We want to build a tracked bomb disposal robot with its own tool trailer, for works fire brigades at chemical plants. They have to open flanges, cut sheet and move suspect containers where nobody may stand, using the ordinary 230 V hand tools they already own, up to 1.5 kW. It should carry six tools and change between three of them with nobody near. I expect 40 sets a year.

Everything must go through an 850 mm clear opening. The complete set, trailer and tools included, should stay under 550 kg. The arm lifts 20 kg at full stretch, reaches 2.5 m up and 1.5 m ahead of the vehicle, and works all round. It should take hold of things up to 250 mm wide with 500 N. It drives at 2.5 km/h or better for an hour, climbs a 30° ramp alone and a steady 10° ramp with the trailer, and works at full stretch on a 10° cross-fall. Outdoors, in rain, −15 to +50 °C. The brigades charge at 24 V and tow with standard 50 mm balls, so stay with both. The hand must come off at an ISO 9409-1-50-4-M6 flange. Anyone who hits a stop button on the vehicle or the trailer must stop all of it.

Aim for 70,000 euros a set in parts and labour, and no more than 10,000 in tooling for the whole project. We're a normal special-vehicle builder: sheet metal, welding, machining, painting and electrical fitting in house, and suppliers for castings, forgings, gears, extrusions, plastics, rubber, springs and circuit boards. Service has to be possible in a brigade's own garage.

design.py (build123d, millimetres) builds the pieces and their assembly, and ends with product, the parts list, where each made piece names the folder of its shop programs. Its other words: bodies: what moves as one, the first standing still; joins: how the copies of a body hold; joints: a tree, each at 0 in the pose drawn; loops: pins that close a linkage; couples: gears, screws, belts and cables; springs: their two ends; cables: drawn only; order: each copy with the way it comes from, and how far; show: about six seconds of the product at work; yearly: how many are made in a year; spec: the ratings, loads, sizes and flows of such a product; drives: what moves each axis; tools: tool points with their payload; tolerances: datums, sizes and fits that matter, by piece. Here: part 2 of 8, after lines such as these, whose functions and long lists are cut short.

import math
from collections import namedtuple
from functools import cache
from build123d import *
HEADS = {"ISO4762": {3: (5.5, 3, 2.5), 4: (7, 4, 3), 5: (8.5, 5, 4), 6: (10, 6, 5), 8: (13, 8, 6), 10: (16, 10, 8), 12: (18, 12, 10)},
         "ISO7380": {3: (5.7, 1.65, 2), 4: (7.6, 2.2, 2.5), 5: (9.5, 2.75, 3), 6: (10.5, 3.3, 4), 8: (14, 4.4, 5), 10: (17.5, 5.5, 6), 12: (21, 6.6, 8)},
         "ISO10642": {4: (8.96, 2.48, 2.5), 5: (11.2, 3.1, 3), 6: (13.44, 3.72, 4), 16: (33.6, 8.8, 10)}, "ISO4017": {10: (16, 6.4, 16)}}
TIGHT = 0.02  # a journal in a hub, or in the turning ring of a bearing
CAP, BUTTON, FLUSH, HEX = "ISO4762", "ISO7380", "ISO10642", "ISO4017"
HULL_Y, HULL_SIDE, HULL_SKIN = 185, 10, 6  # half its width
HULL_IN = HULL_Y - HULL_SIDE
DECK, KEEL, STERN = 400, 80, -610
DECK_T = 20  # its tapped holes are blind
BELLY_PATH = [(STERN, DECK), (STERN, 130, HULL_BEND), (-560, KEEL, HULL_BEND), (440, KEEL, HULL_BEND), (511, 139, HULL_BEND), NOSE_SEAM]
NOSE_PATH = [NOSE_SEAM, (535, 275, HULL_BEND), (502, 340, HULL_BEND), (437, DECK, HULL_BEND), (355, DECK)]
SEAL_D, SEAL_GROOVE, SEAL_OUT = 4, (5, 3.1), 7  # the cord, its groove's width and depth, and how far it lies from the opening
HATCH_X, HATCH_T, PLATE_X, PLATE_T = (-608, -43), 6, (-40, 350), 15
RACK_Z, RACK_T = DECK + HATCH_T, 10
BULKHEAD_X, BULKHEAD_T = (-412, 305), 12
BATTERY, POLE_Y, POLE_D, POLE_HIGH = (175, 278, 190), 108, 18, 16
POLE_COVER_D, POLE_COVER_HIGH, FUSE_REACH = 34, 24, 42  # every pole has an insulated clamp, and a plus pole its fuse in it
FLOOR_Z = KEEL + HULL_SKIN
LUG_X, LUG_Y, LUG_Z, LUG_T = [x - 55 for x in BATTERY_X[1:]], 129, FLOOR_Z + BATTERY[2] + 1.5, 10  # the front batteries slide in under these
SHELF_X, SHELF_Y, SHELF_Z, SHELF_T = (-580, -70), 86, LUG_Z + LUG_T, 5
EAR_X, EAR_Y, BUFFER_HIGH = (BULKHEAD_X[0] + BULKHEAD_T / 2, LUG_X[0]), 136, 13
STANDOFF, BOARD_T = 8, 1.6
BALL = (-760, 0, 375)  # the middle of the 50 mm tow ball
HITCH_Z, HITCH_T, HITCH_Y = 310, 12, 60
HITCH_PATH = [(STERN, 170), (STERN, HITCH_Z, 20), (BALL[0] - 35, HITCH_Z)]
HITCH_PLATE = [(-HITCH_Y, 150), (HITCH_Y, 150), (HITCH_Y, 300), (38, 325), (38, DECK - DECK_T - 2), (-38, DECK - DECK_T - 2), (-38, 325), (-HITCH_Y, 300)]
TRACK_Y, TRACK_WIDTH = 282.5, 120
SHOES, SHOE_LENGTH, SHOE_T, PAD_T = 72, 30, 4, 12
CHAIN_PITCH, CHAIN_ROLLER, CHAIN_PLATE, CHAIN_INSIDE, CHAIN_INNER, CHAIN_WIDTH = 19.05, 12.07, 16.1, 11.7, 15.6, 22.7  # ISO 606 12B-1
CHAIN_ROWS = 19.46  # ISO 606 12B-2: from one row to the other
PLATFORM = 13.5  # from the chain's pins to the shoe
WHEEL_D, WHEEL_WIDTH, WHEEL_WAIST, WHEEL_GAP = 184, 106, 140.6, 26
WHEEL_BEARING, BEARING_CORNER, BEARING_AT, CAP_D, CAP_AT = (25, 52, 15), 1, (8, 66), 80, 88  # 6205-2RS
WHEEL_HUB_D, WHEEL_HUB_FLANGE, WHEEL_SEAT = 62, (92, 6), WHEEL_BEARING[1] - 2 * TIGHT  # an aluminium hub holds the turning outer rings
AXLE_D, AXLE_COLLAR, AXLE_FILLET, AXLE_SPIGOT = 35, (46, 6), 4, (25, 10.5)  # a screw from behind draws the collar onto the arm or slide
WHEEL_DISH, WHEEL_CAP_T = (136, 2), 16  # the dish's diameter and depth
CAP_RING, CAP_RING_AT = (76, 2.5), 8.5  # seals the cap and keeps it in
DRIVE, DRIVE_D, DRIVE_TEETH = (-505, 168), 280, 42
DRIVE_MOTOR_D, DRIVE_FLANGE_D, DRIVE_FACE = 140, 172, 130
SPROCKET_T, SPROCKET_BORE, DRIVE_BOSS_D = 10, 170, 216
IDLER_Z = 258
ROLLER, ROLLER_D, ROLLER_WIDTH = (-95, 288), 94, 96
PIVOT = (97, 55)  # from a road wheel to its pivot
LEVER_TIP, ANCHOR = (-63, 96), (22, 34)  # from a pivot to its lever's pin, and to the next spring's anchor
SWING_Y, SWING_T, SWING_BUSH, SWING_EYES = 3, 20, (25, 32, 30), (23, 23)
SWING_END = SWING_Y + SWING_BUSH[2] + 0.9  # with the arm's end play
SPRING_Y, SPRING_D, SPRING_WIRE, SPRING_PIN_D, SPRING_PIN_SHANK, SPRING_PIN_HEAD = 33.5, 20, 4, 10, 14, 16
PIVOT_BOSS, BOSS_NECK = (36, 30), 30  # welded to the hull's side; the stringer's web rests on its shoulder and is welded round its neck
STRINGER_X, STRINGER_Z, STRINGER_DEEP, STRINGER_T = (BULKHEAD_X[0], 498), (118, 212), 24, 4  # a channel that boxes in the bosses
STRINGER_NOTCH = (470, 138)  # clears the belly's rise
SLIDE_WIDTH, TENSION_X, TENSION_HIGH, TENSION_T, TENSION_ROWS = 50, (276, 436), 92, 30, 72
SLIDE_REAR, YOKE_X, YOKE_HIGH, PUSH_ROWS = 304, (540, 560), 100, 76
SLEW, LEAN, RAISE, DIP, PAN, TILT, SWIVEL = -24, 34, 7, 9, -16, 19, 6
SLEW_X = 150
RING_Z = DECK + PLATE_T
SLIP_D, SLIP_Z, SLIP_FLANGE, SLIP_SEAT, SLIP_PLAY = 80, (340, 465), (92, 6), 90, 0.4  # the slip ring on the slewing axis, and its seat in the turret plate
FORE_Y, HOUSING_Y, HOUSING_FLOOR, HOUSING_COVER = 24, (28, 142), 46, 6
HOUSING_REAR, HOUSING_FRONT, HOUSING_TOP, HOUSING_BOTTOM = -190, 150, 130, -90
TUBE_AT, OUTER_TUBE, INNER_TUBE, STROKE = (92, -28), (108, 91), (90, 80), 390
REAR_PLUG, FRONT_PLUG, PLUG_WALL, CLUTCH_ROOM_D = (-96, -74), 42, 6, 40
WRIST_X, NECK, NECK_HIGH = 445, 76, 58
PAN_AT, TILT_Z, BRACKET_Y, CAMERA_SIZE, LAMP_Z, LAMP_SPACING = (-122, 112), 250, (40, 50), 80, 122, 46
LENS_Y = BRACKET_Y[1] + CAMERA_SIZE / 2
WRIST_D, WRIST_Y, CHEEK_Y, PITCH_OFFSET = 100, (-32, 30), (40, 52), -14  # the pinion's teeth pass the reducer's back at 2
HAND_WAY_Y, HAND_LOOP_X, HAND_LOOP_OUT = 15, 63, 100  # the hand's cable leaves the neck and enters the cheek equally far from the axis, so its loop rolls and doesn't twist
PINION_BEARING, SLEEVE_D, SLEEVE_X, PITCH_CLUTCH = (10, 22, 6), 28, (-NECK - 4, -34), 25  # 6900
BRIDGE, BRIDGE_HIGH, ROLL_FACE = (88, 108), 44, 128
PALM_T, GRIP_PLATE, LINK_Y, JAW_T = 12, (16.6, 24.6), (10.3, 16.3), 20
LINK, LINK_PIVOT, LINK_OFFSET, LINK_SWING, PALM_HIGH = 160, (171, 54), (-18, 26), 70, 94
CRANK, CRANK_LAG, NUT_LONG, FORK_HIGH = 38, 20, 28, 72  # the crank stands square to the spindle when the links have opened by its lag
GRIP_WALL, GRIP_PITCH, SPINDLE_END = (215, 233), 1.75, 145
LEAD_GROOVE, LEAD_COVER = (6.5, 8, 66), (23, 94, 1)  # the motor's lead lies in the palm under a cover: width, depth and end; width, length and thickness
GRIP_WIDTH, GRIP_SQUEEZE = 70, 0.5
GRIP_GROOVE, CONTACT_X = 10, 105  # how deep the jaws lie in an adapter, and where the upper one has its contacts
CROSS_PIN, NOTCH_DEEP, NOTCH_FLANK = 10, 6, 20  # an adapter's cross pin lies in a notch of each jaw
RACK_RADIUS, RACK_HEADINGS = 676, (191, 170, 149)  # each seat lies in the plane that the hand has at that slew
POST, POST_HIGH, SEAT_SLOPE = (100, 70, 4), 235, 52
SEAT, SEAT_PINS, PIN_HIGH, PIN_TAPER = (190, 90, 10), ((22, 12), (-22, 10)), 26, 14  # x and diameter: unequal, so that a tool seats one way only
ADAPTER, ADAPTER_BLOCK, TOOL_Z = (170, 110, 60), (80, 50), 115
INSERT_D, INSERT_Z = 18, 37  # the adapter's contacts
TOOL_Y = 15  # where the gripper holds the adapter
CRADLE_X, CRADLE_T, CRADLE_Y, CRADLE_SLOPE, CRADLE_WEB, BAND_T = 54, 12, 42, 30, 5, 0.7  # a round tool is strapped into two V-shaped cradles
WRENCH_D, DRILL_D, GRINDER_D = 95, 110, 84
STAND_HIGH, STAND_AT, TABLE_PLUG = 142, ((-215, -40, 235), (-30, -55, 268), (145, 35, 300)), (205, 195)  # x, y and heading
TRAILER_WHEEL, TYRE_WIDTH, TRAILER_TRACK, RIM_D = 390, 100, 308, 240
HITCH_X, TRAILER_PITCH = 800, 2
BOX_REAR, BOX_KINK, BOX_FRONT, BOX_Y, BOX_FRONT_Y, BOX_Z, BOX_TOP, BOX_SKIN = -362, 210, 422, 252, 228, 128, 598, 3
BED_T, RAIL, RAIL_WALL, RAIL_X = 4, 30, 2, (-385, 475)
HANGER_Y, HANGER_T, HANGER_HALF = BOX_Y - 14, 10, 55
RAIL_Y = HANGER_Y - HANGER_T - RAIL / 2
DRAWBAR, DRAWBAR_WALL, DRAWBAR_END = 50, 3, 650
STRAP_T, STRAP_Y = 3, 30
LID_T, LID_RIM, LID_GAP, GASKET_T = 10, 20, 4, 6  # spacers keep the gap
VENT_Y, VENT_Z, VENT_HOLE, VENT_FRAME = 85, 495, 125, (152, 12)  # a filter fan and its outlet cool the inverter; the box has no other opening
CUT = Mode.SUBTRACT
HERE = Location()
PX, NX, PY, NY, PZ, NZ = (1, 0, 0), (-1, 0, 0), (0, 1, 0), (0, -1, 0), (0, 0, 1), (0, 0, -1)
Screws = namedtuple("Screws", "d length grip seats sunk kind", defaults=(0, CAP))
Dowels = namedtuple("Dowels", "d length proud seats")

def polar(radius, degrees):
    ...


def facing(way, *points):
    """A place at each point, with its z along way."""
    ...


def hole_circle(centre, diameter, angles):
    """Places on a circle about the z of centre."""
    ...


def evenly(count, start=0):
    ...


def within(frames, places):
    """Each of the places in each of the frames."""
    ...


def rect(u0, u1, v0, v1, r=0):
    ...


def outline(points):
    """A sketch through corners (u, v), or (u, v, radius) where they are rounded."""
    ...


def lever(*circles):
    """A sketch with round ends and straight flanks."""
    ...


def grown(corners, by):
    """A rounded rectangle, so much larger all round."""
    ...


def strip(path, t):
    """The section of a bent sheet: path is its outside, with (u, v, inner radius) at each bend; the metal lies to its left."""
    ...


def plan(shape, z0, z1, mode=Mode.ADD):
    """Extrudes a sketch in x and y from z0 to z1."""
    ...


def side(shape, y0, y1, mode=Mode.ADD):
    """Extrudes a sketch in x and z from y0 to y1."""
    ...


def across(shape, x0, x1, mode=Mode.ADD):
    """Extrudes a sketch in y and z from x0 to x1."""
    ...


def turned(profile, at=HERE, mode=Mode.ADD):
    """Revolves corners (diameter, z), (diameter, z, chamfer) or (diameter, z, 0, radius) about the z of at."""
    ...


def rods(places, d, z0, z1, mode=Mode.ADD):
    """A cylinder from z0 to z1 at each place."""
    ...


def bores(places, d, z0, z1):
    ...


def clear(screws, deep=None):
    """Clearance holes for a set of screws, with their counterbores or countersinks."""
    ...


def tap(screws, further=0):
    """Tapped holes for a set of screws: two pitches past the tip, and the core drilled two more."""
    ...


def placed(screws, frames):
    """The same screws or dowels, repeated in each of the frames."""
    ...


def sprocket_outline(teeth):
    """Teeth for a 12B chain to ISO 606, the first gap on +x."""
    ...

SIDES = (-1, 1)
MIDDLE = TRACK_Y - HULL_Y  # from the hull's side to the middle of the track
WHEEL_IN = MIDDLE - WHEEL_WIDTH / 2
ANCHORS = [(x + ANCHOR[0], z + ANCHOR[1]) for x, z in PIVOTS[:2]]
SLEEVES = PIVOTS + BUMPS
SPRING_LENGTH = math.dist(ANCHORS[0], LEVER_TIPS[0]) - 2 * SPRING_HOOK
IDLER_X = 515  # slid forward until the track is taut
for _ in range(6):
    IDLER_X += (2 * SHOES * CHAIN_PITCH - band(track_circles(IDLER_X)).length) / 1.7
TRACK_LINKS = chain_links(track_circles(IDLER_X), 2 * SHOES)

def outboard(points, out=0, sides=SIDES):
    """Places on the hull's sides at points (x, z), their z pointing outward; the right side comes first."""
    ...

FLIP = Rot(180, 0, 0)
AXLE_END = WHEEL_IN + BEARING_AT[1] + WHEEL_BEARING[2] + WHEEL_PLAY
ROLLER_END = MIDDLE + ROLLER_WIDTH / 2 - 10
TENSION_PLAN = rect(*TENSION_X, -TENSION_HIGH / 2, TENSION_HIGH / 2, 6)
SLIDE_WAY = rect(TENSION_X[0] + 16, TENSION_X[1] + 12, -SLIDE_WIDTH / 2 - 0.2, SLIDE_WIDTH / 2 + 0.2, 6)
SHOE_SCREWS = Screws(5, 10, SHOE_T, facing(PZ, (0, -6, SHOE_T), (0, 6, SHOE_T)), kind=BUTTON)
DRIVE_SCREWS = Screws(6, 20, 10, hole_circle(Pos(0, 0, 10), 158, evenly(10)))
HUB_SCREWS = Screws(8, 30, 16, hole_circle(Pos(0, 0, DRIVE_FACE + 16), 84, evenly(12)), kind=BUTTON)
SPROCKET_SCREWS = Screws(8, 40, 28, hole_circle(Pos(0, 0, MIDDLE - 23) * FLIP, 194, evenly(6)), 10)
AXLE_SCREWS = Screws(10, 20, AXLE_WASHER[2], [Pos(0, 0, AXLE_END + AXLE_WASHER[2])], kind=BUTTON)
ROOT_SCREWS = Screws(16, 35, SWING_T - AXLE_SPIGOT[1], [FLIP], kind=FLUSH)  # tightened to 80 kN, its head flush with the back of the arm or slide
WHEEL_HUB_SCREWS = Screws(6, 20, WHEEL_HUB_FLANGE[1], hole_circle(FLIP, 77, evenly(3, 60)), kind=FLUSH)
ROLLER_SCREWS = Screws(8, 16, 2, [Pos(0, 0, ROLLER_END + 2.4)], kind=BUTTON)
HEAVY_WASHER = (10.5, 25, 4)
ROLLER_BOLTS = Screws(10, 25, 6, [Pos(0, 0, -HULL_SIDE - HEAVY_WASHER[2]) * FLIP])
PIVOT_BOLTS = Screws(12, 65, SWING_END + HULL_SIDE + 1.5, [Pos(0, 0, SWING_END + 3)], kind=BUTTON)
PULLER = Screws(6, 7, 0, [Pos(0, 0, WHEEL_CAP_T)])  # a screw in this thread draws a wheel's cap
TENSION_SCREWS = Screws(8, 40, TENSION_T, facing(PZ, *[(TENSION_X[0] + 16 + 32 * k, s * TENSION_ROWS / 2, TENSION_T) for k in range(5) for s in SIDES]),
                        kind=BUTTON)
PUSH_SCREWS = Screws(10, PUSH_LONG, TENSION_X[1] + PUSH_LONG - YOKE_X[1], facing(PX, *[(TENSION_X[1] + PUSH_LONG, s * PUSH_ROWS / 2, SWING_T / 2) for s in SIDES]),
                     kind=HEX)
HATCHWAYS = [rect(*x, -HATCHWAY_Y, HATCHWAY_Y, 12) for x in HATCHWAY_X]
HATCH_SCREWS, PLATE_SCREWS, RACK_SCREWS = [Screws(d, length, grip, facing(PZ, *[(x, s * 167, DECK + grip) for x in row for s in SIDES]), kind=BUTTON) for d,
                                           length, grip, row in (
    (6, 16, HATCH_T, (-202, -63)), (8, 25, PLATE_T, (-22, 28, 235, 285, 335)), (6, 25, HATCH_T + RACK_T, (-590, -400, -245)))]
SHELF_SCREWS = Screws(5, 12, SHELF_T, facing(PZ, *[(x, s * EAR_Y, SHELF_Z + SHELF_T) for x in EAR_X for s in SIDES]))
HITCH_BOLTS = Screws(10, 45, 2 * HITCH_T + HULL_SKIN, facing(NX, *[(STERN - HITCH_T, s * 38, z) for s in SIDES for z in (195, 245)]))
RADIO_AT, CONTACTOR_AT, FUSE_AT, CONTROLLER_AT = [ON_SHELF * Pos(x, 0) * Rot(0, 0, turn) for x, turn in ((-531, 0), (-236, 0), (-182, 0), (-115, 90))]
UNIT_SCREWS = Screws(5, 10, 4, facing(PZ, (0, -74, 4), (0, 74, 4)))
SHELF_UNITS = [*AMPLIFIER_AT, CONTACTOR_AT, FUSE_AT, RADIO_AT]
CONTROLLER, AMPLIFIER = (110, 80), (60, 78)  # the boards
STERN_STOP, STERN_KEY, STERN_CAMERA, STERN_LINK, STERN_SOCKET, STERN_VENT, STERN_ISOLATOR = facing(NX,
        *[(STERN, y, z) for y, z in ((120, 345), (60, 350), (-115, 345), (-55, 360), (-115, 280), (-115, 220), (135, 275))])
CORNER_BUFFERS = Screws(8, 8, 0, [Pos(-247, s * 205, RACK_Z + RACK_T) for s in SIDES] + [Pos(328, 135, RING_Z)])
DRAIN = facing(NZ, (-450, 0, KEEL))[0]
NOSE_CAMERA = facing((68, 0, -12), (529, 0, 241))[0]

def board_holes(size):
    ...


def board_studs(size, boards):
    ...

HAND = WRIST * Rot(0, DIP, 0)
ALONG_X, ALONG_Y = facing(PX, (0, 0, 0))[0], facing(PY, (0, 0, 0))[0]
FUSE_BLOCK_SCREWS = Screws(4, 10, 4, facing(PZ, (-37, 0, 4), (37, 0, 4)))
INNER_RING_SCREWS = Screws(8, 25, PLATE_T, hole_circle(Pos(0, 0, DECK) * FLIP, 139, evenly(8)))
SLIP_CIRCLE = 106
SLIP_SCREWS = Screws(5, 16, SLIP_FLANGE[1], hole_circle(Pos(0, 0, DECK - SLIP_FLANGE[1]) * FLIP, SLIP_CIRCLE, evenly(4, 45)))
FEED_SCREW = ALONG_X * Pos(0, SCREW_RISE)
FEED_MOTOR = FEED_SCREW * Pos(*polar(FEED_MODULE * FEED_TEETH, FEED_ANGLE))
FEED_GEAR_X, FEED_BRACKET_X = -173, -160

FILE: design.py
FEED_CAP_SCREWS = Screws(4, 16, 8, hole_circle(FEED_SCREW * Pos(0, 0, HOUSING_REAR - 8) * FLIP, 42, evenly(4, 45)), kind=BUTTON)
FEED_MOTOR_SCREWS = Screws(5, 16, 10, hole_circle(FEED_MOTOR * Pos(0, 0, FEED_BRACKET_X) * FLIP, 40, evenly(4, 45)), kind=FLUSH)
FEED_BRACKET_SCREWS = Screws(5, 16, 8, facing(PZ, *[(FEED_BRACKET_X + 5, y, HOUSING_TOP) for y in (92, 124)]), kind=BUTTON)
HOUSING_BOARDS = within(facing(PY, *[(x, HOUSING_FLOOR, 80) for x in (-130, -68, -6, 56)]), [Rot(0, 0, 180)])  # their tall plugs stand above the feed motor
HOUSING_FUSES = facing(PY, (86, HOUSING_FLOOR, 29))[0]
HOUSING_SOCKETS = facing((85, 0, 45), (120, 70, 101.67), (120, 112, 101.67))
PAN_SCREWS = Screws(4, 16, 8, hole_circle(Pos(0, 0, -8) * FLIP, 36, evenly(3, 90)))
PITCH_MOTOR = ALONG_X * Pos(PITCH_OFFSET, 0)
PLUG_BACK = -NECK - FRONT_PLUG
NECK_SCREWS = Screws(5, 45, FRONT_PLUG - PLUG_WALL, facing(NX, *[(PLUG_BACK + PLUG_WALL, y, s * 23.5) for y in (-24, 22) for s in SIDES]), PLUG_WALL)
HAND_WAY = facing(PX, (0, HAND_WAY_Y, 0))[0]
WRIST_SOCKET, CHEEK_GLAND = facing(PY, (-HAND_LOOP_X, WRIST_Y[1], 0), (HAND_LOOP_X, CHEEK_Y[1], 0))
PITCH_MOTOR_SCREWS = Screws(4, 12, PLUG_WALL, hole_circle(PITCH_MOTOR * Pos(0, 0, PLUG_BACK + PLUG_WALL), 32, evenly(4)))
CLUTCH_X = (SLEEVE_X[0] - PITCH_CLUTCH, SLEEVE_X[0])
PITCH_READER_SCREWS = Screws(3, 16, 11, facing(NY, (22, -13, -6), (22, -13, 6)))
PITCH_REDUCER_SCREWS = Screws(4, 12, 3.5, hole_circle(facing(PY, (0, WRIST_Y[1] + 3.5, 0))[0], 89, evenly(8, 22.5)), 5)
WRIST_COVER_SCREWS = Screws(4, 16, 6, hole_circle(facing(NY, (0, WRIST_Y[0] - 6, 0))[0], 89, evenly(4, 45)), kind=FLUSH)
PITCH_OUTPUT_SCREWS = Screws(6, 20, 12, hole_circle(facing(PY, (0, CHEEK_Y[1], 0))[0], 46, evenly(6)), kind=BUTTON)
BRIDGE_SCREWS = Screws(6, 25, 12, [facing((0, s, 0), (sum(BRIDGE) / 2, s * CHEEK_Y[1], z))[0] for s in SIDES for z in (-37, 37)], kind=BUTTON)
ROLL_SCREWS = Screws(4, 16, 6, hole_circle(ALONG_X * Pos(0, 0, BRIDGE[1] + 6), 78, (40, 90, 140, 220, 270, 320)))
ROLL_MOTOR_SCREWS = Screws(3, 20, 14, hole_circle(ALONG_X * Pos(0, 0, BRIDGE[0] - 14) * FLIP, 48, evenly(3, 90)), 20)
PALM_SCREWS = Screws(6, 14, 5, hole_circle(ALONG_X * Pos(0, 0, ROLL_FACE + 5), 50, evenly(4, 45)), 7)  # ISO 9409-1-50-4-M6
PALM_PIN = Dowels(6, 12, 5, facing(NX, (ROLL_FACE, 0, -25)))  # in the flange's locating hole
GRIP_PLATE_SCREWS = Screws(5, 25, PALM_T, facing(NX, *[(ROLL_FACE, s * sum(GRIP_PLATE) / 2, z) for s in SIDES for z in (-55, 55)]))
LEAD_WAY = lever((0, 0, LEAD_GROOVE[0] / 2), (0, LEAD_GROOVE[2], LEAD_GROOVE[0] / 2))
LEAD_COVER_SCREWS = Screws(3, 6, LEAD_COVER[2], facing(PX, *[(ROLL_FACE + PALM_T + LEAD_COVER[2], s * 7, s * 42) for s in SIDES]), kind=BUTTON)
GRIP_WALL_SCREWS = Screws(5, 16, 8, [facing((0, s, 0), (sum(GRIP_WALL) / 2, s * GRIP_PLATE[1], z))[0] for s in SIDES for z in (-15, 15)], kind=BUTTON)
GRIP_MOTOR_SCREWS = Screws(5, 16, 6, facing(PX, (GRIP_WALL[1] + 6, 0, -26), (GRIP_WALL[1] + 6, 0, 26)))
CONTACT_SCREWS = Screws(5, 20, 10, facing(NY, *[(CONTACT_X + s * 13, -JAW_T / 2 - 10, 22 - LINK_PIVOT[1]) for s in SIDES]), 12)
CAMERA_HUB_SCREWS = Screws(4, 16, 10, hole_circle(facing(PY, (0, BRACKET_Y[1], 0))[0], 30, evenly(3, 90)), kind=FLUSH)
CAMERA_SCREWS = Screws(5, 20, 10, facing(NY, (62, BRACKET_Y[0], 18), (62, BRACKET_Y[0], 50)), kind=BUTTON)
LAMP_SCREWS = Screws(4, 12, 4, facing(PZ, *[(52, LENS_Y + s * 13, CAMERA_SIZE + 4) for s in SIDES]))

# The gripper as it holds an adapter: the upper finger first
LINK_ANGLE = math.degrees(math.asin((GRIP_WIDTH / 2 - GRIP_SQUEEZE) / LINK))
FINGERS = [HERE, FLIP]
GRIP_WALL_SHAPE, NUT_GUIDE = rect(-GRIP_PLATE[0], GRIP_PLATE[0], -32, 32), rect(-NUT_LONG / 2, NUT_LONG / 2, -6, 6)
MAIN_LINK = Pos(LINK_PIVOT[0], 0, LINK_PIVOT[1]) * Rot(0, -LINK_ANGLE, 0)
GUIDE_LINK = Pos(LINK_OFFSET[0], 0, LINK_OFFSET[1]) * MAIN_LINK
JAW = Pos((MAIN_LINK * Pos(LINK, 0, 0)).position)
TOOL_X = JAW.position.X + CONTACT_X
CRANK_PIN = polar(CRANK, -90 - CRANK_LAG)
NUT_X = (MAIN_LINK * Pos(CRANK_PIN[0], 0, CRANK_PIN[1])).position.X
NUT_ENDS = [LINK_PIVOT[0] + CRANK * math.sin(math.radians(angle - CRANK_LAG)) for angle in (0, LINK_SWING)]
LINK_PIVOTS = [LINK_PIVOT, (LINK_PIVOT[0] + LINK_OFFSET[0], LINK_PIVOT[1] + LINK_OFFSET[1])]
LINKS = within(within([HAND], FINGERS), [MAIN_LINK, GUIDE_LINK])

RACK_SLEWS = [Pos(SLEW_X, 0, 0) * Rot(0, 0, angle) for angle in RACK_HEADINGS]
RACK_STATIONS = [slew * Pos(RACK_RADIUS, FORE_Y + TUBE_AT[0], RACK_Z + RACK_T) for slew in RACK_SLEWS]
RACK_CLIP = Pos(-450, -101, RACK_Z + RACK_T) * Rot(0, 0, 90)
RACK_EARTH = Screws(6, 10, 1, [Pos(-415, -125, RACK_Z + RACK_T + 1)])
AXLE_Z = TRAILER_WHEEL / 2
HITCH_HIGH = AXLE_Z + (BALL[2] - AXLE_Z) / math.cos(math.radians(TRAILER_PITCH)) - HITCH_X * math.tan(math.radians(TRAILER_PITCH))
TRAILER = Pos(BALL) * Rot(0, 0, SWIVEL) * Rot(0, -TRAILER_PITCH, 0) * Pos(-HITCH_X, 0, -HITCH_HIGH)
LID_Z = BOX_TOP + LID_GAP
TABLE = Pos(0, 0, LID_Z + LID_T)
STANDS = [TRAILER * TABLE * Pos(x, y, RACK_T) * Rot(0, 0, heading) for x, y, heading in STAND_AT]
SEATS = [foot * Pos(0, 0, high) * Rot(0, SEAT_SLOPE, 0) for feet, high in ((RACK_STATIONS, POST_HIGH), (STANDS, STAND_HIGH)) for foot in feet]
HELD = HAND * Pos(TOOL_X, TOOL_Y, 0) * Rot(90, 0, 0)
ADAPTERS = [HELD] + [seat * Pos(0, 0, SEAT[2]) for seat in SEATS[1:]]
ADAPTER_PLATE = rect(-ADAPTER[0] / 2, ADAPTER[0] / 2, -ADAPTER[1] / 2, ADAPTER[1] / 2, 10)
ADAPTER_Y = GRIP_WIDTH / 2 + GRIP_GROOVE
ADAPTER_GRIP = rect(-ADAPTER_BLOCK[0] / 2, ADAPTER_BLOCK[0] / 2, -ADAPTER_Y, ADAPTER_Y, 6)
JAW_WAY = rect(-ADAPTER_BLOCK[0] / 2 - 12, ADAPTER_BLOCK[0] / 2 + 12, TOOL_Y - JAW_T / 2 - 0.3, TOOL_Y + JAW_T / 2 + 0.3, 8)
INSERT = facing(PY, (0, -ADAPTER_Y, INSERT_Z))[0]
TOOL_AXIS = facing(PX, (0, 0, TOOL_Z))[0]
CROSS_PINS = Dowels(CROSS_PIN, 2 * ADAPTER_Y, 0, facing(PY, (0, ADAPTER_Y, TOOL_Y)))
CRADLES = [Pos(s * CRADLE_X, 0, 0) for s in SIDES]
TOOL_SCREWS = Screws(6, 20, ADAPTER[2] - ADAPTER_BLOCK[1], facing(NZ, *[(0, s * 31, ADAPTER_BLOCK[1]) for s in SIDES]), kind=FLUSH)
WRENCH_Z, DRILL_Z, GRINDER_Z = [ADAPTER[2] + d / 2 / math.cos(math.radians(CRADLE_SLOPE)) for d in (WRENCH_D, DRILL_D, GRINDER_D)]
BED_Z = BOX_Z - BED_T
DRAWBAR_Z = HITCH_HIGH - 5
LEG_X = BOX_FRONT + 38
LEG_RUN, LEG_RISE = RAIL_Y - DRAWBAR / 2, DRAWBAR_Z - BOX_Z
LEG_LONG, LEG_LEAN = math.hypot(LEG_RUN, LEG_RISE), math.degrees(math.atan2(LEG_RUN, LEG_RISE))
DRAWBAR_AT, DRAWBAR_X = facing(PX, (0, 0, DRAWBAR_Z))[0], (LEG_X - 22, DRAWBAR_END)
RIGHT_SIDE_PATH = [(BOX_REAR, -BOX_Y), (BOX_KINK, -BOX_Y, 4), (BOX_FRONT, -BOX_FRONT_Y)]
LEFT_SIDE_PATH = [(x, -y, *r) for x, y, *r in RIGHT_SIDE_PATH[::-1]]
STUBS = [facing((0, s, 0), (0, s * HANGER_Y, AXLE_Z))[0] for s in SIDES]
HUB_FROM, HUB_TO = TRAILER_TRACK - HANGER_Y - 38, TRAILER_TRACK - HANGER_Y + 38
STUB_BOLTS = Screws(10, 30, 6, [Pos(0, 0, -HANGER_T - HEAVY_WASHER[2]) * FLIP])
HUB_NUT_SCREWS = Screws(8, 16, 2, [Pos(0, 0, HUB_TO + 2.4)], kind=BUTTON)
COUPLING_BOLTS = Screws(12, 75, DRAWBAR + 6.4, facing(NY, *[(x, -DRAWBAR / 2 - 3.2, DRAWBAR_Z) for x in (585, 630)]))
LATCH_PIN, LATCH_TRAVEL = facing(PY, (HITCH_X - 38, 0, HITCH_HIGH + 14))[0], 8
LEG_BOLTS = Screws(6, 45, BED_T + RAIL, facing(PZ, *[(BOX_FRONT + 12, s * RAIL_Y, BOX_Z) for s in SIDES]))
BOX_SCREWS = Screws(6, 16, BOX_SKIN + BED_T, facing(PZ, *[(x, s * 165, BOX_Z + BOX_SKIN) for x in (-320, 380) for s in SIDES]))
BED_EARTH = Screws(6, 16, BOX_SKIN + BED_T + 1, [Pos(200, 150, BOX_Z + BOX_SKIN + 1)])
FAN, AIR_OUTLET = facing(NX, *[(BOX_REAR, s * VENT_Y, VENT_Z) for s in SIDES])
VENT_CUT = rect(-VENT_HOLE / 2, VENT_HOLE / 2, -VENT_HOLE / 2, VENT_HOLE / 2, 3)
VENT_SCREWS = Screws(4, 10, BOX_SKIN, facing(NZ, *[(u * 68, v * 68, -BOX_SKIN) for u in SIDES for v in SIDES]))
LID_SCREWS = Screws(6, 20, LID_T + LID_GAP, facing(PZ, *[(x, s * (BOX_Y - 18), LID_Z + LID_T) for x in (BOX_REAR + 20, BOX_KINK - 25) for s in SIDES]),
                    kind=BUTTON)
TABLE_SCREWS = Screws(8, 20, RACK_T, facing(PZ, *[(x, y, RACK_T) for x, y in ((-140, -115), (50, -85), (210, 130), (100, 190), (-110, 170), (-215, 55))]),
                      kind=BUTTON)
TRAILER_BATTERY_X = (-60, -60 + BATTERY[0])  # the middle of the pair is ahead of the axle, for the load on the ball
TRAILER_BATTERIES = [Pos(x, 0, BOX_Z) for x in TRAILER_BATTERY_X]
STRAP_X, STRAP_Z = (TRAILER_BATTERY_X[0] - BATTERY[0] / 2 - 3.5, TRAILER_BATTERY_X[1] + BATTERY[0] / 2 + 3.5), BOX_Z + BATTERY[2]
STRAP_FOOT = BOX_Z + BOX_SKIN + STRAP_T
STRAP_PATH = [(STRAP_X[1] + 38, STRAP_FOOT), (STRAP_X[1] + STRAP_T, STRAP_FOOT, STRAP_T), (STRAP_X[1] + STRAP_T, STRAP_Z + STRAP_T, STRAP_T),
              (STRAP_X[0] - STRAP_T, STRAP_Z + STRAP_T, STRAP_T),
              (STRAP_X[0] - STRAP_T, STRAP_FOOT, STRAP_T), (STRAP_X[0] - 38, STRAP_FOOT)]
STRAP_SCREWS = Screws(6, 20, STRAP_FOOT - BED_Z, facing(PZ, *[(x, 0, STRAP_FOOT) for x in (STRAP_X[0] - 24, STRAP_X[1] + 24)]))
INVERTER_AT = Pos(308, 0, BOX_Z + BOX_SKIN)
INVERTER_SCREWS = Screws(6, 20, 4 + BOX_SKIN + BED_T, facing(PZ, *[(x, s * 140, 4) for x in (-45, 45) for s in SIDES]))
BED_BOLTS = (BOX_SCREWS, BED_EARTH, STRAP_SCREWS, placed(INVERTER_SCREWS, [INVERTER_AT]))
TRAILER_STOP, TRAILER_CHARGE = Pos(320, 20, BOX_TOP), Pos(350, -130, BOX_TOP)
MAIN_SWITCH, PANEL_LOCK, TRAILER_GLAND, CORD_SOCKET = facing(PX, *[(BOX_FRONT, y, z) for y, z in ((-30, 512), (150, 395), (-110, 175), (30, 175))])
TAIL_WAY = facing(NX, (BOX_REAR, 0, 300))[0]  # for the charger's and the sockets' leads
LABELS = facing(NY, (112, -BOX_Y, 523), (112, -BOX_Y, 466))
FRONT_LABEL, WARNING_LABEL = facing(PX, (BOX_FRONT, 135, 560), (BOX_FRONT, -5, 380))
SIDE_RIVETS = facing(NY, (9, -BOX_Y, 573), (-334, -BOX_Y, 390), (140, -BOX_Y, 390))
TAIL_BOX_SCREWS = Screws(5, 12, BOX_SKIN, facing(PX, *[(BOX_REAR + BOX_SKIN, y, 250) for y in (-200, 200)]))


# ---------------------------------------------------------------- Standard parts
@cache
def make_screw(kind, d, length):
    head, high, key = HEADS[kind][d]
    top = 0 if kind in (FLUSH, HEX) else high
    crown = {CAP: [(head, 0), (head, high, d / 12)], BUTTON: [(head, 0), (head, 0.2 * high), (0.8 * head, 0.7 * high), (0.5 * head, high)],
             FLUSH: [(head, 0)], HEX: []}[kind]
    hexagon = [polar(key / math.sqrt(3), angle) for angle in evenly(6)]
    with BuildPart() as screw:
        turned([(0, -length), (d, -length), (d, -high if kind == FLUSH else 0), *crown, (0, top)])
        if kind == HEX:
            plan(hexagon, 0, high)
        else:
            plan(hexagon, top - 0.55 * high, top, CUT)
    return screw.part


def screw_of(screws):
    return make_screw(screws.kind, screws.d, screws.length)


@cache
def make_nut(d, flats, high, insert=0):
    with BuildPart() as nut:
        plan([polar(flats / math.sqrt(3), angle) for angle in evenly(6)], 0, high)
        if insert:
            turned([(0, high), (0.94 * flats, high), (0.8 * flats, insert), (0, insert)])
        bores([HERE], d, 0, high + insert)
    return nut.part


@cache
def make_ring(bore, outside, width):
    """A washer, a bush or a seal."""
    with BuildPart() as ring:
        rods([HERE], outside, 0, width)
        bores([HERE], bore, 0, width)
    return ring.part


def bearing_ring(bore, outside, width, rim, play, balls, *corner):
    """One ring of a ball bearing; the row of balls may be drawn, as a ridge on the inner ring."""
    race = bore + 0.32 * (outside - bore) + play
    ridge = [(race, 0.25 * width), (race + 0.36 * (outside - bore), width / 2), (race, 0.75 * width)]
    with BuildPart() as ring:
        turned([(rim, 0, *corner), (race, 0), *(ridge if balls else []), (race, width), (rim, width, *corner)])
    return ring.part


@cache
def make_inner_ring(bore, outside, width, *corner, balls=False):
    return bearing_ring(bore, outside, width, bore, 0, balls, *corner)


@cache
def make_outer_ring(bore, outside, width, balls=False):
    return bearing_ring(bore, outside, width, outside, 0.1, balls)


@cache
def make_slug(d, length):
    """A magnet, its keeper, or a sealed insert."""
    with BuildPart() as slug:
        rods([HERE], d, 0, length)
    return slug.part


@cache
def make_earth_tag():
    with BuildPart() as tag:
        plan(lever((0, 0, 6), (14, 0, 3)), 0, 1)
        rods(facing(PX, (0, 0, 3)), 6, 12, 24)
        bores([HERE], 6.4, 0, 1)
    return tag.part


@cache
def make_dowel(d, length):
    with BuildPart() as dowel:
        turned([(0, 0), (d, 0, d / 10), (d, length, d / 10), (0, length)])
    return dowel.part


def dowel_of(dowels):
    return make_dowel(dowels.d, dowels.length)


@cache
def make_plug(foot):
    """The plug of a circular connector, on a socket that stands so high."""
    with BuildPart() as plug:
        turned([(0, foot), (30, foot, 1), (30, foot + 16, 1), (24, foot + 16), (24, foot + 34), (14, foot + 48), (0, foot + 48)])
    return plug.part


@cache
def make_fuse_block():
    with BuildPart() as block:
        plan(rect(-42, 42, -10, 10, 3), 0, FUSE_BLOCK_SCREWS.grip)
        plan(rect(-31, 31, -10, 10, 2), 0, 30)
        clear(FUSE_BLOCK_SCREWS)
    return block.part


@cache
def make_standoff():
    with BuildPart() as standoff:
        plan([polar(3.2, angle) for angle in evenly(6)], 0, STANDOFF)
        rods([HERE], 3, -5, 0)
        bores([HERE], 3, 1.5, STANDOFF)
    return standoff.part


@cache
def make_fitting(thread, long, d, high, bore=0):
    """A gland, socket, lamp or small camera that screws into a wall: its thread points to -z."""
    with BuildPart() as fitting:
        turned([(bore, -long), (thread, -long), (thread, 0), (d, 0), (d, 0.3 * high), (0.85 * d, 0.35 * high), (0.85 * d, high, 2), (bore, high)])
    return fitting.part


@cache
def make_stop_button():
    with BuildPart() as button:
        turned([(0, -40), (20, -40), (20, -14), (22, -14), (22, 0), (30, 0), (30, 14), (24, 14), (24, 20), (40, 20), (40, 31, 4), (0, 31)])
    return button.part


# ---------------------------------------------------------------- Hull
@cache
def make_hull_side():
    """The right plate as it stands, moved to y = 0; the left one is the same."""
    right = Pos(0, HULL_Y, 0)
    on_plate = lambda points: within([right], outboard(points, sides=(-1,)))
    with BuildPart() as plate:
        side([(*p[:2], p[2] + HULL_SKIN) if len(p) > 2 else p for p in BELLY_PATH[:-1] + NOSE_PATH[1:-1]], 0, HULL_SIDE)
        bores(on_plate([DRIVE]), DRIVE_MOTOR_D + 0.6, -HULL_SIDE, 0)
        bores(on_plate(SLEEVES + [ROLLER]), 16, -HULL_SIDE, 0)
        bores(on_plate(ANCHORS), SPRING_PIN_SHANK, -HULL_SIDE, 0)
        tap(placed(DRIVE_SCREWS, on_plate([DRIVE])))
        tap(placed(TENSION_SCREWS, on_plate([(0, IDLER_Z)])))
    return plate.part


def make_belly():
    with BuildPart() as belly:
        side(strip(BELLY_PATH, HULL_SKIN), -HULL_IN, HULL_IN)
        clear(HITCH_BOLTS)
        bores([STERN_STOP, STERN_KEY, STERN_ISOLATOR], 22.5, -HULL_SKIN, 0)
        bores([STERN_CAMERA, STERN_LINK, STERN_SOCKET, STERN_VENT, DRAIN], 20, -HULL_SKIN, 0)
    return belly.part


def make_nose():
    with BuildPart() as nose:
        side(strip(NOSE_PATH, HULL_SKIN), -HULL_IN, HULL_IN)
        bores([NOSE_CAMERA], 20, -HULL_SKIN - 1, 1)
    return nose.part


def make_deck_frame():
    wide, deep = SEAL_GROOVE
    with BuildPart() as frame:
        plan(rect(STERN + HULL_SKIN, NOSE_PATH[-1][0], -HULL_IN, HULL_IN), DECK - DECK_T, DECK)
        for way in HATCHWAYS:
            plan(grown(way, SEAL_OUT + wide / 2), DECK - deep, DECK, CUT)
            plan(grown(way, SEAL_OUT - wide / 2), DECK - deep, DECK)
            plan(way, DECK - DECK_T, DECK, CUT)
        for screws in (HATCH_SCREWS, PLATE_SCREWS, RACK_SCREWS):
            tap(screws)
    return frame.part


def make_deck_seal(way):
    """Drawn round: the cover squeezes it flush with the deck."""
    line = outline(grown(way, SEAL_OUT)).wire()
    with BuildPart() as seal:
        with BuildSketch(Plane(line @ 0, z_dir=line % 0)):
            Circle(SEAL_D / 2)
        sweep(path=line)
    return seal.part


@cache
def make_bulkhead():
    with BuildPart() as bulkhead:
        across(rect(-HULL_IN, HULL_IN, FLOOR_Z, SHELF_Z), 0, BULKHEAD_T)
        across(rect(-105, 105, FLOOR_Z + 40, SHELF_Z - 45, 20), 0, BULKHEAD_T, CUT)
        across(rect(-15, 15, FLOOR_Z - 12, FLOOR_Z + 12, 8), 0, BULKHEAD_T, CUT)  # lets water run to the drain
        for s in SIDES:
            across(rect(s * (HULL_IN - STRINGER_DEEP), s * HULL_Y, STRINGER_Z[0] - 0.5, STRINGER_Z[1] + 0.5, 6), 0, BULKHEAD_T, CUT)
        tap(placed(SHELF_SCREWS, [Pos(-BULKHEAD_X[0], 0, 0)]))
    return bulkhead.part


def stringer_path(s):
    web, (low, high) = HULL_IN - STRINGER_DEEP, STRINGER_Z
    return [(s * HULL_IN, high), (s * web, high, STRINGER_T), (s * web, low, STRINGER_T), (s * HULL_IN, low)][::s]


def stringer(s):
    """With the hull's side it makes a closed box, which takes the wheels' moments to the bulkheads."""
    with BuildPart() as channel:
        across(strip(stringer_path(s), STRINGER_T), *STRINGER_X)
        side(rect(STRINGER_NOTCH[0], STRINGER_X[1], KEEL, STRINGER_NOTCH[1]), -HULL_Y, HULL_Y, CUT)
        bores(outboard(SLEEVES, sides=[s]), BOSS_NECK + 0.6, -HULL_SIDE - STRINGER_DEEP, -HULL_SIDE)
    return channel.part


def make_right_stringer():
    return stringer(-1)


def make_left_stringer():
    return stringer(1)


@cache
def make_battery_guide():
    with BuildPart() as guide:
        plan(rect(BULKHEAD_X[0] + BULKHEAD_T + 10, BULKHEAD_X[1] - 10, -8, 8, 3), FLOOR_Z, FLOOR_Z + LUG_T)  # welded along its outer edge
    return guide.part


@cache
def make_battery_lug():
    with BuildPart() as lug:
        plan([(-30, HULL_IN), (-30, LUG_Y, 6), (30, LUG_Y, 6), (30, HULL_IN)], LUG_Z, SHELF_Z)
        bores([Pos(0, EAR_Y)], SHELF_SCREWS.d, LUG_Z, SHELF_Z)  # tapped: the rear pair carries the shelf
    return lug.part


def make_hatch():
    with BuildPart() as hatch:
        plan(rect(*HATCH_X, -HULL_Y + 4, HULL_Y - 4, 6), DECK, RACK_Z)
        clear(HATCH_SCREWS)
        clear(RACK_SCREWS)
    return hatch.part


def make_shelf():
    """Lifts out through the hatch with all its units; the batteries follow, one after the other."""
    with BuildPart() as shelf:
        plan(rect(*SHELF_X, -SHELF_Y, SHELF_Y, 6), SHELF_Z, SHELF_Z + SHELF_T)
        for x in EAR_X:
            plan(rect(x - 20, x + 20, -EAR_Y - 7, EAR_Y + 7, 6), SHELF_Z, SHELF_Z + SHELF_T)
        clear(SHELF_SCREWS)
        tap(placed(UNIT_SCREWS, SHELF_UNITS))
        tap(board_studs(CONTROLLER, [CONTROLLER_AT]))
    return shelf.part


def make_hitch_bracket():
    with BuildPart() as bracket:
        side(strip(HITCH_PATH, HITCH_T), -HITCH_Y, HITCH_Y)
        clear(HITCH_BOLTS)
        bores([Pos(BALL[0], 0, HITCH_Z)], 20.5, -HITCH_T, 0)
    return bracket.part

def make_hitch_plate():
    """Lies behind the stern's skin and takes the hitch's pull up to the deck frame."""
    with BuildPart() as plate:
        across(HITCH_PLATE, STERN + HULL_SKIN, STERN + HULL_SKIN + HITCH_T)
        clear(HITCH_BOLTS)
    return plate.part


def make_tow_ball():
    with BuildPart() as ball:
        Sphere(25)  # ISO 1103, 50 mm
        foot = HITCH_Z - BALL[2]
        turned([(0, foot - 32), (20, foot - 32), (20, foot), (46, foot), (46, foot + 8), (28, foot + 20), (28, -15), (0, -15)])
    return ball.part


@cache
def make_battery():
    long, wide, high = BATTERY
    with BuildPart() as battery:
        plan(rect(-long / 2, long / 2, -wide / 2, wide / 2, 6), 0, high)
        rods([Pos(0, s * POLE_Y, high) for s in SIDES], POLE_D, 0, POLE_HIGH)
    return battery.part


@cache
def make_pole_clamp(*fuses):
    """A clamp under its cover, with an arm for a fuse at each of the angles."""
    with BuildPart() as clamp:
        rods([HERE], POLE_COVER_D, 0, POLE_COVER_HIGH)
        for angle in fuses:
            plan(lever((0, 0, POLE_COVER_D / 2 - 1), (*polar(FUSE_REACH, angle), 13)), 0, POLE_COVER_HIGH)
        bores([HERE], POLE_D, 0, POLE_HIGH)
    return clamp.part


@cache
def make_shelf_unit(long, wide, high):
    """A bought amplifier, contactor, fuse holder or radio on its foot."""
    with BuildPart() as unit:
        plan(rect(-long / 2, long / 2, -82, 82, 5), 0, UNIT_SCREWS.grip)
        plan(rect(-long / 2, long / 2, -wide / 2, wide / 2, 5), 0, high)
        clear(UNIT_SCREWS)
    return unit.part


@cache
def make_board(size):
    with BuildPart() as board:
        plan(rect(-size[0] / 2, size[0] / 2, -size[1] / 2, size[1] / 2), 0, BOARD_T)
        bores(board_holes(size), 3.2, 0, BOARD_T)
    return board.part


def make_controller_board():
    return make_board(CONTROLLER)


def make_amplifier_board():
    return make_board(AMPLIFIER)


# ---------------------------------------------------------------- Running gear: z points outward from the hull's side
@cache
def make_track_drive():
    with BuildPart() as case:
        turned([(0, -176), (DRIVE_MOTOR_D, -176, 4), (DRIVE_MOTOR_D, 0), (DRIVE_FLANGE_D, 0), (DRIVE_FLANGE_D, 10), (130, 10), (130, 110, 3), (60.1, 110),
                (60.1, 60), (0, 60)])
        clear(DRIVE_SCREWS)
    return case.part


@cache
def make_track_drive_output():
    with BuildPart() as output:
        turned([(0, 60.1), (60, 60.1), (60, 110.5), (104, 110.5), (104, DRIVE_FACE), (40, DRIVE_FACE), (40, DRIVE_FACE + 4, 1), (0, DRIVE_FACE + 4)])
        tap(HUB_SCREWS)
    return output.part


@cache
def make_drive_hub():
    seat, rim, face = MIDDLE + SPROCKET_T / 2, MIDDLE + WHEEL_GAP / 2, DRIVE_FACE + HUB_SCREWS.grip
    with BuildPart() as hub:
        turned([(0, DRIVE_FACE + 5), (40.05, DRIVE_FACE + 5), (40.05, DRIVE_FACE, 0.5), (138, DRIVE_FACE), (138, seat - 8), (SPROCKET_BORE - 0.3, seat - 8, 1),
                (SPROCKET_BORE - 0.3, seat),
                (DRIVE_BOSS_D, seat), (DRIVE_BOSS_D, rim), (DRIVE_D, rim, 2), (DRIVE_D, rim + 10), (DRIVE_D - 24, rim + 17), (200, rim + 19), (178, face),
                (0, face)])
        clear(HUB_SCREWS)
        tap(SPROCKET_SCREWS)
    return hub.part


@cache
def make_drive_sprocket():
    with BuildPart() as sprocket:
        plan(sprocket_outline(DRIVE_TEETH), MIDDLE - SPROCKET_T / 2, MIDDLE + SPROCKET_T / 2)
        bores([Pos(0, 0, MIDDLE)], SPROCKET_BORE, -SPROCKET_T, SPROCKET_T)
        clear(SPROCKET_SCREWS)
    return sprocket.part


@cache
def make_guide_disc():
    seat, rim = MIDDLE - SPROCKET_T / 2, MIDDLE - WHEEL_GAP / 2
    with BuildPart() as guide:
        turned([(SPROCKET_BORE, rim - 20, 1), (DRIVE_D - 40, rim - 20), (DRIVE_D, rim - 12), (DRIVE_D, rim, 2), (DRIVE_BOSS_D, rim), (DRIVE_BOSS_D, seat),
                (SPROCKET_BORE, seat, 1)])
        clear(SPROCKET_SCREWS)
    return guide.part


@cache
def make_road_wheel():
    recess, deep = WHEEL_HUB_FLANGE[0] + 0.6, WHEEL_HUB_FLANGE[1]
    near, far = (WHEEL_WIDTH - WHEEL_GAP) / 2, (WHEEL_WIDTH + WHEEL_GAP) / 2
    with BuildPart() as wheel:
        turned([(recess, 0), (WHEEL_D, 0, 3), (WHEEL_D, near), (WHEEL_WAIST, near), (WHEEL_WAIST, far), (WHEEL_D, far), (WHEEL_D, WHEEL_WIDTH, 3),
                (WHEEL_DISH[0], WHEEL_WIDTH), (CAP_D + 2, WHEEL_WIDTH - WHEEL_DISH[1]), (CAP_D, WHEEL_WIDTH - WHEEL_DISH[1] - 1), (CAP_D, CAP_AT),
                (WHEEL_HUB_D, CAP_AT), (WHEEL_HUB_D, deep, 1), (recess, deep)])
        tap(WHEEL_HUB_SCREWS)
    return wheel.part


@cache
def make_wheel_hub():
    """Pressed into the wheel and screwed to it; it takes the shaft seal and both bearings."""
    (flange, thick), body, abutment = WHEEL_HUB_FLANGE, WHEEL_HUB_D + 0.08, WHEEL_BEARING[1] - 6
    near, far = BEARING_AT[0] + WHEEL_BEARING[2], BEARING_AT[1]
    end = far + WHEEL_BEARING[2] + 2
    with BuildPart() as hub:
        turned([(WHEEL_SEAT, 0, 0.5), (flange, 0, 0.5), (flange, thick), (body, thick), (body, end, 1), (WHEEL_SEAT, end, 1), (WHEEL_SEAT, far), (abutment, far),
                (abutment, near), (WHEEL_SEAT, near)])
        clear(WHEEL_HUB_SCREWS)
    return hub.part


@cache
def make_wheel_cap():
    rim, root, near, far = CAP_D + 0.1, CAP_RING[0], CAP_RING_AT - 1.7, CAP_RING_AT + 1.7
    with BuildPart() as cap:
        turned([(70, 0), (rim, 0, 1), (rim, near), (root, near), (root, far), (rim, far), (rim, WHEEL_CAP_T, 1), (0, WHEEL_CAP_T), (0, 2.5), (70, 2.5)])
        tap(PULLER)
    return cap.part


@cache
def make_cap_ring():
    bore, cord = CAP_RING
    with BuildPart() as ring:
        Torus((bore + cord) / 2, cord / 2)
    return ring.part


def stub_axle(foot):
    """The clamped collar carries the bending; the spigot only locates it."""
    journal, shoulder, face = WHEEL_BEARING[0], WHEEL_IN + BEARING_AT[0], foot + SWING_T
    (collar, thick), spigot, end = AXLE_COLLAR, AXLE_SPIGOT[0] + 2 * TIGHT, face - AXLE_SPIGOT[1]
    with BuildPart() as axle:
        turned([(0, end), (spigot, end, 0.6), (spigot, face, 0, 2), (collar, face), (collar, face + thick, 1), (AXLE_D, face + thick, 0, AXLE_FILLET),
                (AXLE_D, shoulder, 1.5), (journal, shoulder, 0, BEARING_CORNER), (journal, AXLE_END, 1), (0, AXLE_END)])
        tap(AXLE_SCREWS)
        tap(placed(ROOT_SCREWS, [Pos(0, 0, foot)]))
    return axle.part


def axle_eye(*faces):
    """The reamed seat of a stub axle, countersunk at both faces: for the screw's head, and for the fillet under the collar."""
    bores(faces[:1], AXLE_SPIGOT[0], -SWING_T, 0)
    clear(ROOT_SCREWS._replace(seats=faces))


@cache
def make_wheel_axle():
    return stub_axle(SWING_Y)


@cache
def make_idler_axle():
    return stub_axle(0)


@cache
def make_return_roller():
    near, far, waist = MIDDLE - WHEEL_GAP / 2, MIDDLE + WHEEL_GAP / 2, ROLLER_D - WHEEL_D + WHEEL_WAIST
    start, end = MIDDLE - ROLLER_WIDTH / 2, MIDDLE + ROLLER_WIDTH / 2
    with BuildPart() as roller:
        turned([(20, start, 1), (ROLLER_D, start, 2), (ROLLER_D, near), (waist, near), (waist, far), (ROLLER_D, far), (ROLLER_D, end, 2), (34, end, 1),
                (34, ROLLER_END), (20, ROLLER_END)])
    return roller.part


@cache
def make_roller_axle():
    shoulder = MIDDLE - ROLLER_WIDTH / 2 - 0.4
    with BuildPart() as axle:
        turned([(0, -8), (15.96, -8, 0.5), (15.96, 0), (30, 0), (30, shoulder, 0.5), (19.8, shoulder), (19.8, ROLLER_END + 0.4, 1), (0, ROLLER_END + 0.4)])
        tap(ROLLER_SCREWS)
        tap(ROLLER_BOLTS)
    return axle.part


@cache
def make_pivot_sleeve():
    with BuildPart() as sleeve:
        turned([(12.5, -8), (15.96, -8, 0.5), (15.96, 0), (40, 0), (40, SWING_Y - 0.1), (SWING_BUSH[0] - 0.06, SWING_Y - 0.1),
                (SWING_BUSH[0] - 0.06, SWING_END, 0.5), (12.5, SWING_END)])
    return sleeve.part


@cache
def make_pivot_boss():
    (d, long), web = PIVOT_BOSS, STRINGER_T - STRINGER_DEEP - HULL_SIDE
    with BuildPart() as boss:
        turned([(0, -HULL_SIDE - long), (BOSS_NECK, -HULL_SIDE - long, 1), (BOSS_NECK, web), (d, web), (d, -HULL_SIDE),
                (15.9, -HULL_SIDE), (15.9, 1.5 - HULL_SIDE), (0, 1.5 - HULL_SIDE)])
        tap(PIVOT_BOLTS)
    return boss.part


def swing_arm(sprung):
    """Trails from its pivot at the origin; the sprung one has a lever for the spring."""
    wheel = (-PIVOT[0], -PIVOT[1])
    with BuildPart() as arm:
        side(lever((0, 0, SWING_EYES[0]), (*wheel, SWING_EYES[1])), 0, SWING_T)
        if sprung:
            side(lever((0, 0, 15), (*LEVER_TIP, 13)), 0, SWING_T)
            bores(facing(PY, (LEVER_TIP[0], 0, LEVER_TIP[1])), SPRING_PIN_SHANK, 0, SWING_T)
        bores(facing(PY, (0, 0, 0)), SWING_BUSH[1], 0, SWING_T)
        axle_eye(*facing(NY, (wheel[0], 0, wheel[1])), *facing(PY, (wheel[0], SWING_T, wheel[1])))  # either face may lie outward
    return arm.part


@cache
def make_bell_crank():
    return swing_arm(True)


@cache
def make_swing_arm():
    return swing_arm(False)


def spring_pin(foot, shoulder):
    """Pressed in up to its shoulder; the spring's hook lies in its groove."""
    head, shank = SPRING_PIN_HEAD, SPRING_PIN_SHANK + 0.05
    with BuildPart() as pin:
        turned([(0, foot), (shank, foot, 0.6), (shank, shoulder), (head, shoulder), (head, SPRING_Y - 3), (SPRING_PIN_D, SPRING_Y - 3),
                (SPRING_PIN_D, SPRING_Y + 3), (head, SPRING_Y + 3), (head, SPRING_Y + 7, 1), (0, SPRING_Y + 7)])
    return pin.part


@cache
def make_hull_pin():
    return spring_pin(-HULL_SIDE, 0)


@cache
def make_lever_pin():
    return spring_pin(SWING_Y + 1, SWING_Y + SWING_T)


@cache
def make_suspension_spring():
    return make_ring(SPRING_D - 2 * SPRING_WIRE, SPRING_D, SPRING_LENGTH)


@cache
def make_tension_block():
    with BuildPart() as block:
        plan(TENSION_PLAN, 0, TENSION_T)
        plan(SLIDE_WAY, 0, SWING_T, CUT)
        clear(TENSION_SCREWS)
    return block.part


@cache
def make_tension_slide():
    half = [(SLIDE_REAR, SLIDE_WIDTH / 2, 3), (YOKE_X[0], SLIDE_WIDTH / 2, 5), (YOKE_X[0], YOKE_HIGH / 2, 3), (YOKE_X[1], YOKE_HIGH / 2, 3)]
    with BuildPart() as slide:
        plan([(x, -y, r) for x, y, r in half] + half[::-1], 0, SWING_T)
        axle_eye(Pos(IDLER_X, 0) * FLIP, Pos(IDLER_X, 0, SWING_T))
        bores(PUSH_SCREWS.seats, PUSH_SCREWS.d, YOKE_X[0] - YOKE_X[1] - PUSH_SCREWS.grip, -PUSH_SCREWS.grip)
    return slide.part


@cache
def make_inner_link(rows):
    with BuildPart() as link:
        for y in rows:
            side(lever((-CHAIN_PITCH / 2, 0, CHAIN_PLATE / 2), (CHAIN_PITCH / 2, 0, CHAIN_PLATE / 2)), y - CHAIN_INNER / 2, y + CHAIN_INNER / 2)
            side(rect(-2 * CHAIN_PITCH, 2 * CHAIN_PITCH, -CHAIN_PLATE, CHAIN_PLATE), y - CHAIN_INSIDE / 2, y + CHAIN_INSIDE / 2, CUT)
        rods(facing(PY, (-CHAIN_PITCH / 2, 0, 0), (CHAIN_PITCH / 2, 0, 0)), CHAIN_ROLLER, rows[0] - CHAIN_INSIDE / 2, rows[-1] + CHAIN_INSIDE / 2)
    return link.part


@cache
def make_outer_link(rows, bridged):
    """A plate to each side of each row; on the track they are bridged by a tapped platform for the shoe."""
    half = CHAIN_PITCH / 2 + 5
    with BuildPart() as link:
        side(rect(-half, half, -CHAIN_PLATE / 2 + 1, PLATFORM if bridged else CHAIN_PLATE / 2 - 1), rows[0] - CHAIN_WIDTH / 2, rows[-1] + CHAIN_WIDTH / 2)
        for y in rows:
            side(rect(-half, half, -CHAIN_PLATE, PLATFORM - 5), y - CHAIN_INNER / 2, y + CHAIN_INNER / 2, CUT)
        if bridged:
            bores([Pos(0, 0, PLATFORM) * seat for seat in SHOE_SCREWS.seats], SHOE_SCREWS.d, -SHOE_SCREWS.length - 0.5, 0)
    return link.part


def track_link(k):
    return make_inner_link((0,)) if k % 2 else make_outer_link((0,), True)


@cache
def make_turnbuckle():
    eye, half = 2.5 * CHAIN_PITCH, (CHAIN_ROWS + CHAIN_INNER) / 2
    with BuildPart() as turnbuckle:
        rods(facing(PX, (0, 0, 0)), 12, -eye, eye)
        across([polar(18 / math.sqrt(3), angle) for angle in evenly(6)], -26, 26)  # with its two lock nuts
        rods(facing(PY, (-eye, 0, 0), (eye, 0, 0)), CHAIN_PLATE, -half, half)
    return turnbuckle.part


def chain(links, shape, turnbuckles=()):
    """A turnbuckle takes the place of its link and of two to each side."""
    replaced = [k + n for k in turnbuckles for n in (-2, -1, 1, 2)]
    return Part([solid.moved(place) for k, place in enumerate(links) if k not in replaced
                 for solid in (make_turnbuckle() if k in turnbuckles else shape(k)).solids()])


@cache
def make_track_chain():
    return chain(TRACK_LINKS, track_link)


@cache
def make_track_shoe():
    with BuildPart() as shoe:
        plan(rect(-SHOE_LENGTH / 2, SHOE_LENGTH / 2, -TRACK_WIDTH / 2, TRACK_WIDTH / 2, 3), 0, SHOE_T)
        clear(SHOE_SCREWS)
    return shoe.part


@cache
def make_track_pad():
    root, crown, top = SHOE_LENGTH / 2 - 2, 7, SHOE_T + PAD_T
    with BuildPart() as pad:
        side([(-root, SHOE_T), (root, SHOE_T), (crown, top, 3), (-crown, top, 3)], 2 - TRACK_WIDTH / 2, TRACK_WIDTH / 2 - 2)
        across([(-12, SHOE_T + 3), (12, SHOE_T + 3), (15, top), (-15, top)], -root, root, CUT)
        plan(lever((0, -6, 5.5), (0, 6, 5.5)), SHOE_T, top, CUT)
    return pad.part


# ---------------------------------------------------------------- Turret
def make_turret_plate():
    with BuildPart() as plate:
        plan(rect(*PLATE_X, -HULL_Y + 2, HULL_Y - 2, 6), DECK, RING_Z)
        bores([Pos(SLEW_X, 0, DECK)], SLIP_SEAT, 0, PLATE_T)
        bores([Pos(SLEW_X + SLIP_CIRCLE / 2, 0, DECK)], 7, 0, PLATE_T)  # the turret drains and breathes into the hull
        tap(placed(SLIP_SCREWS, [Pos(SLEW_X, 0, 0)]), PLATE_T)
        clear(PLATE_SCREWS)
        clear(placed(INNER_RING_SCREWS, [Pos(SLEW_X, 0, 0)]))
        tap(CORNER_BUFFERS._replace(seats=CORNER_BUFFERS.seats[2:]), -1)  # it stays blind over the sealed hull
    return plate.part
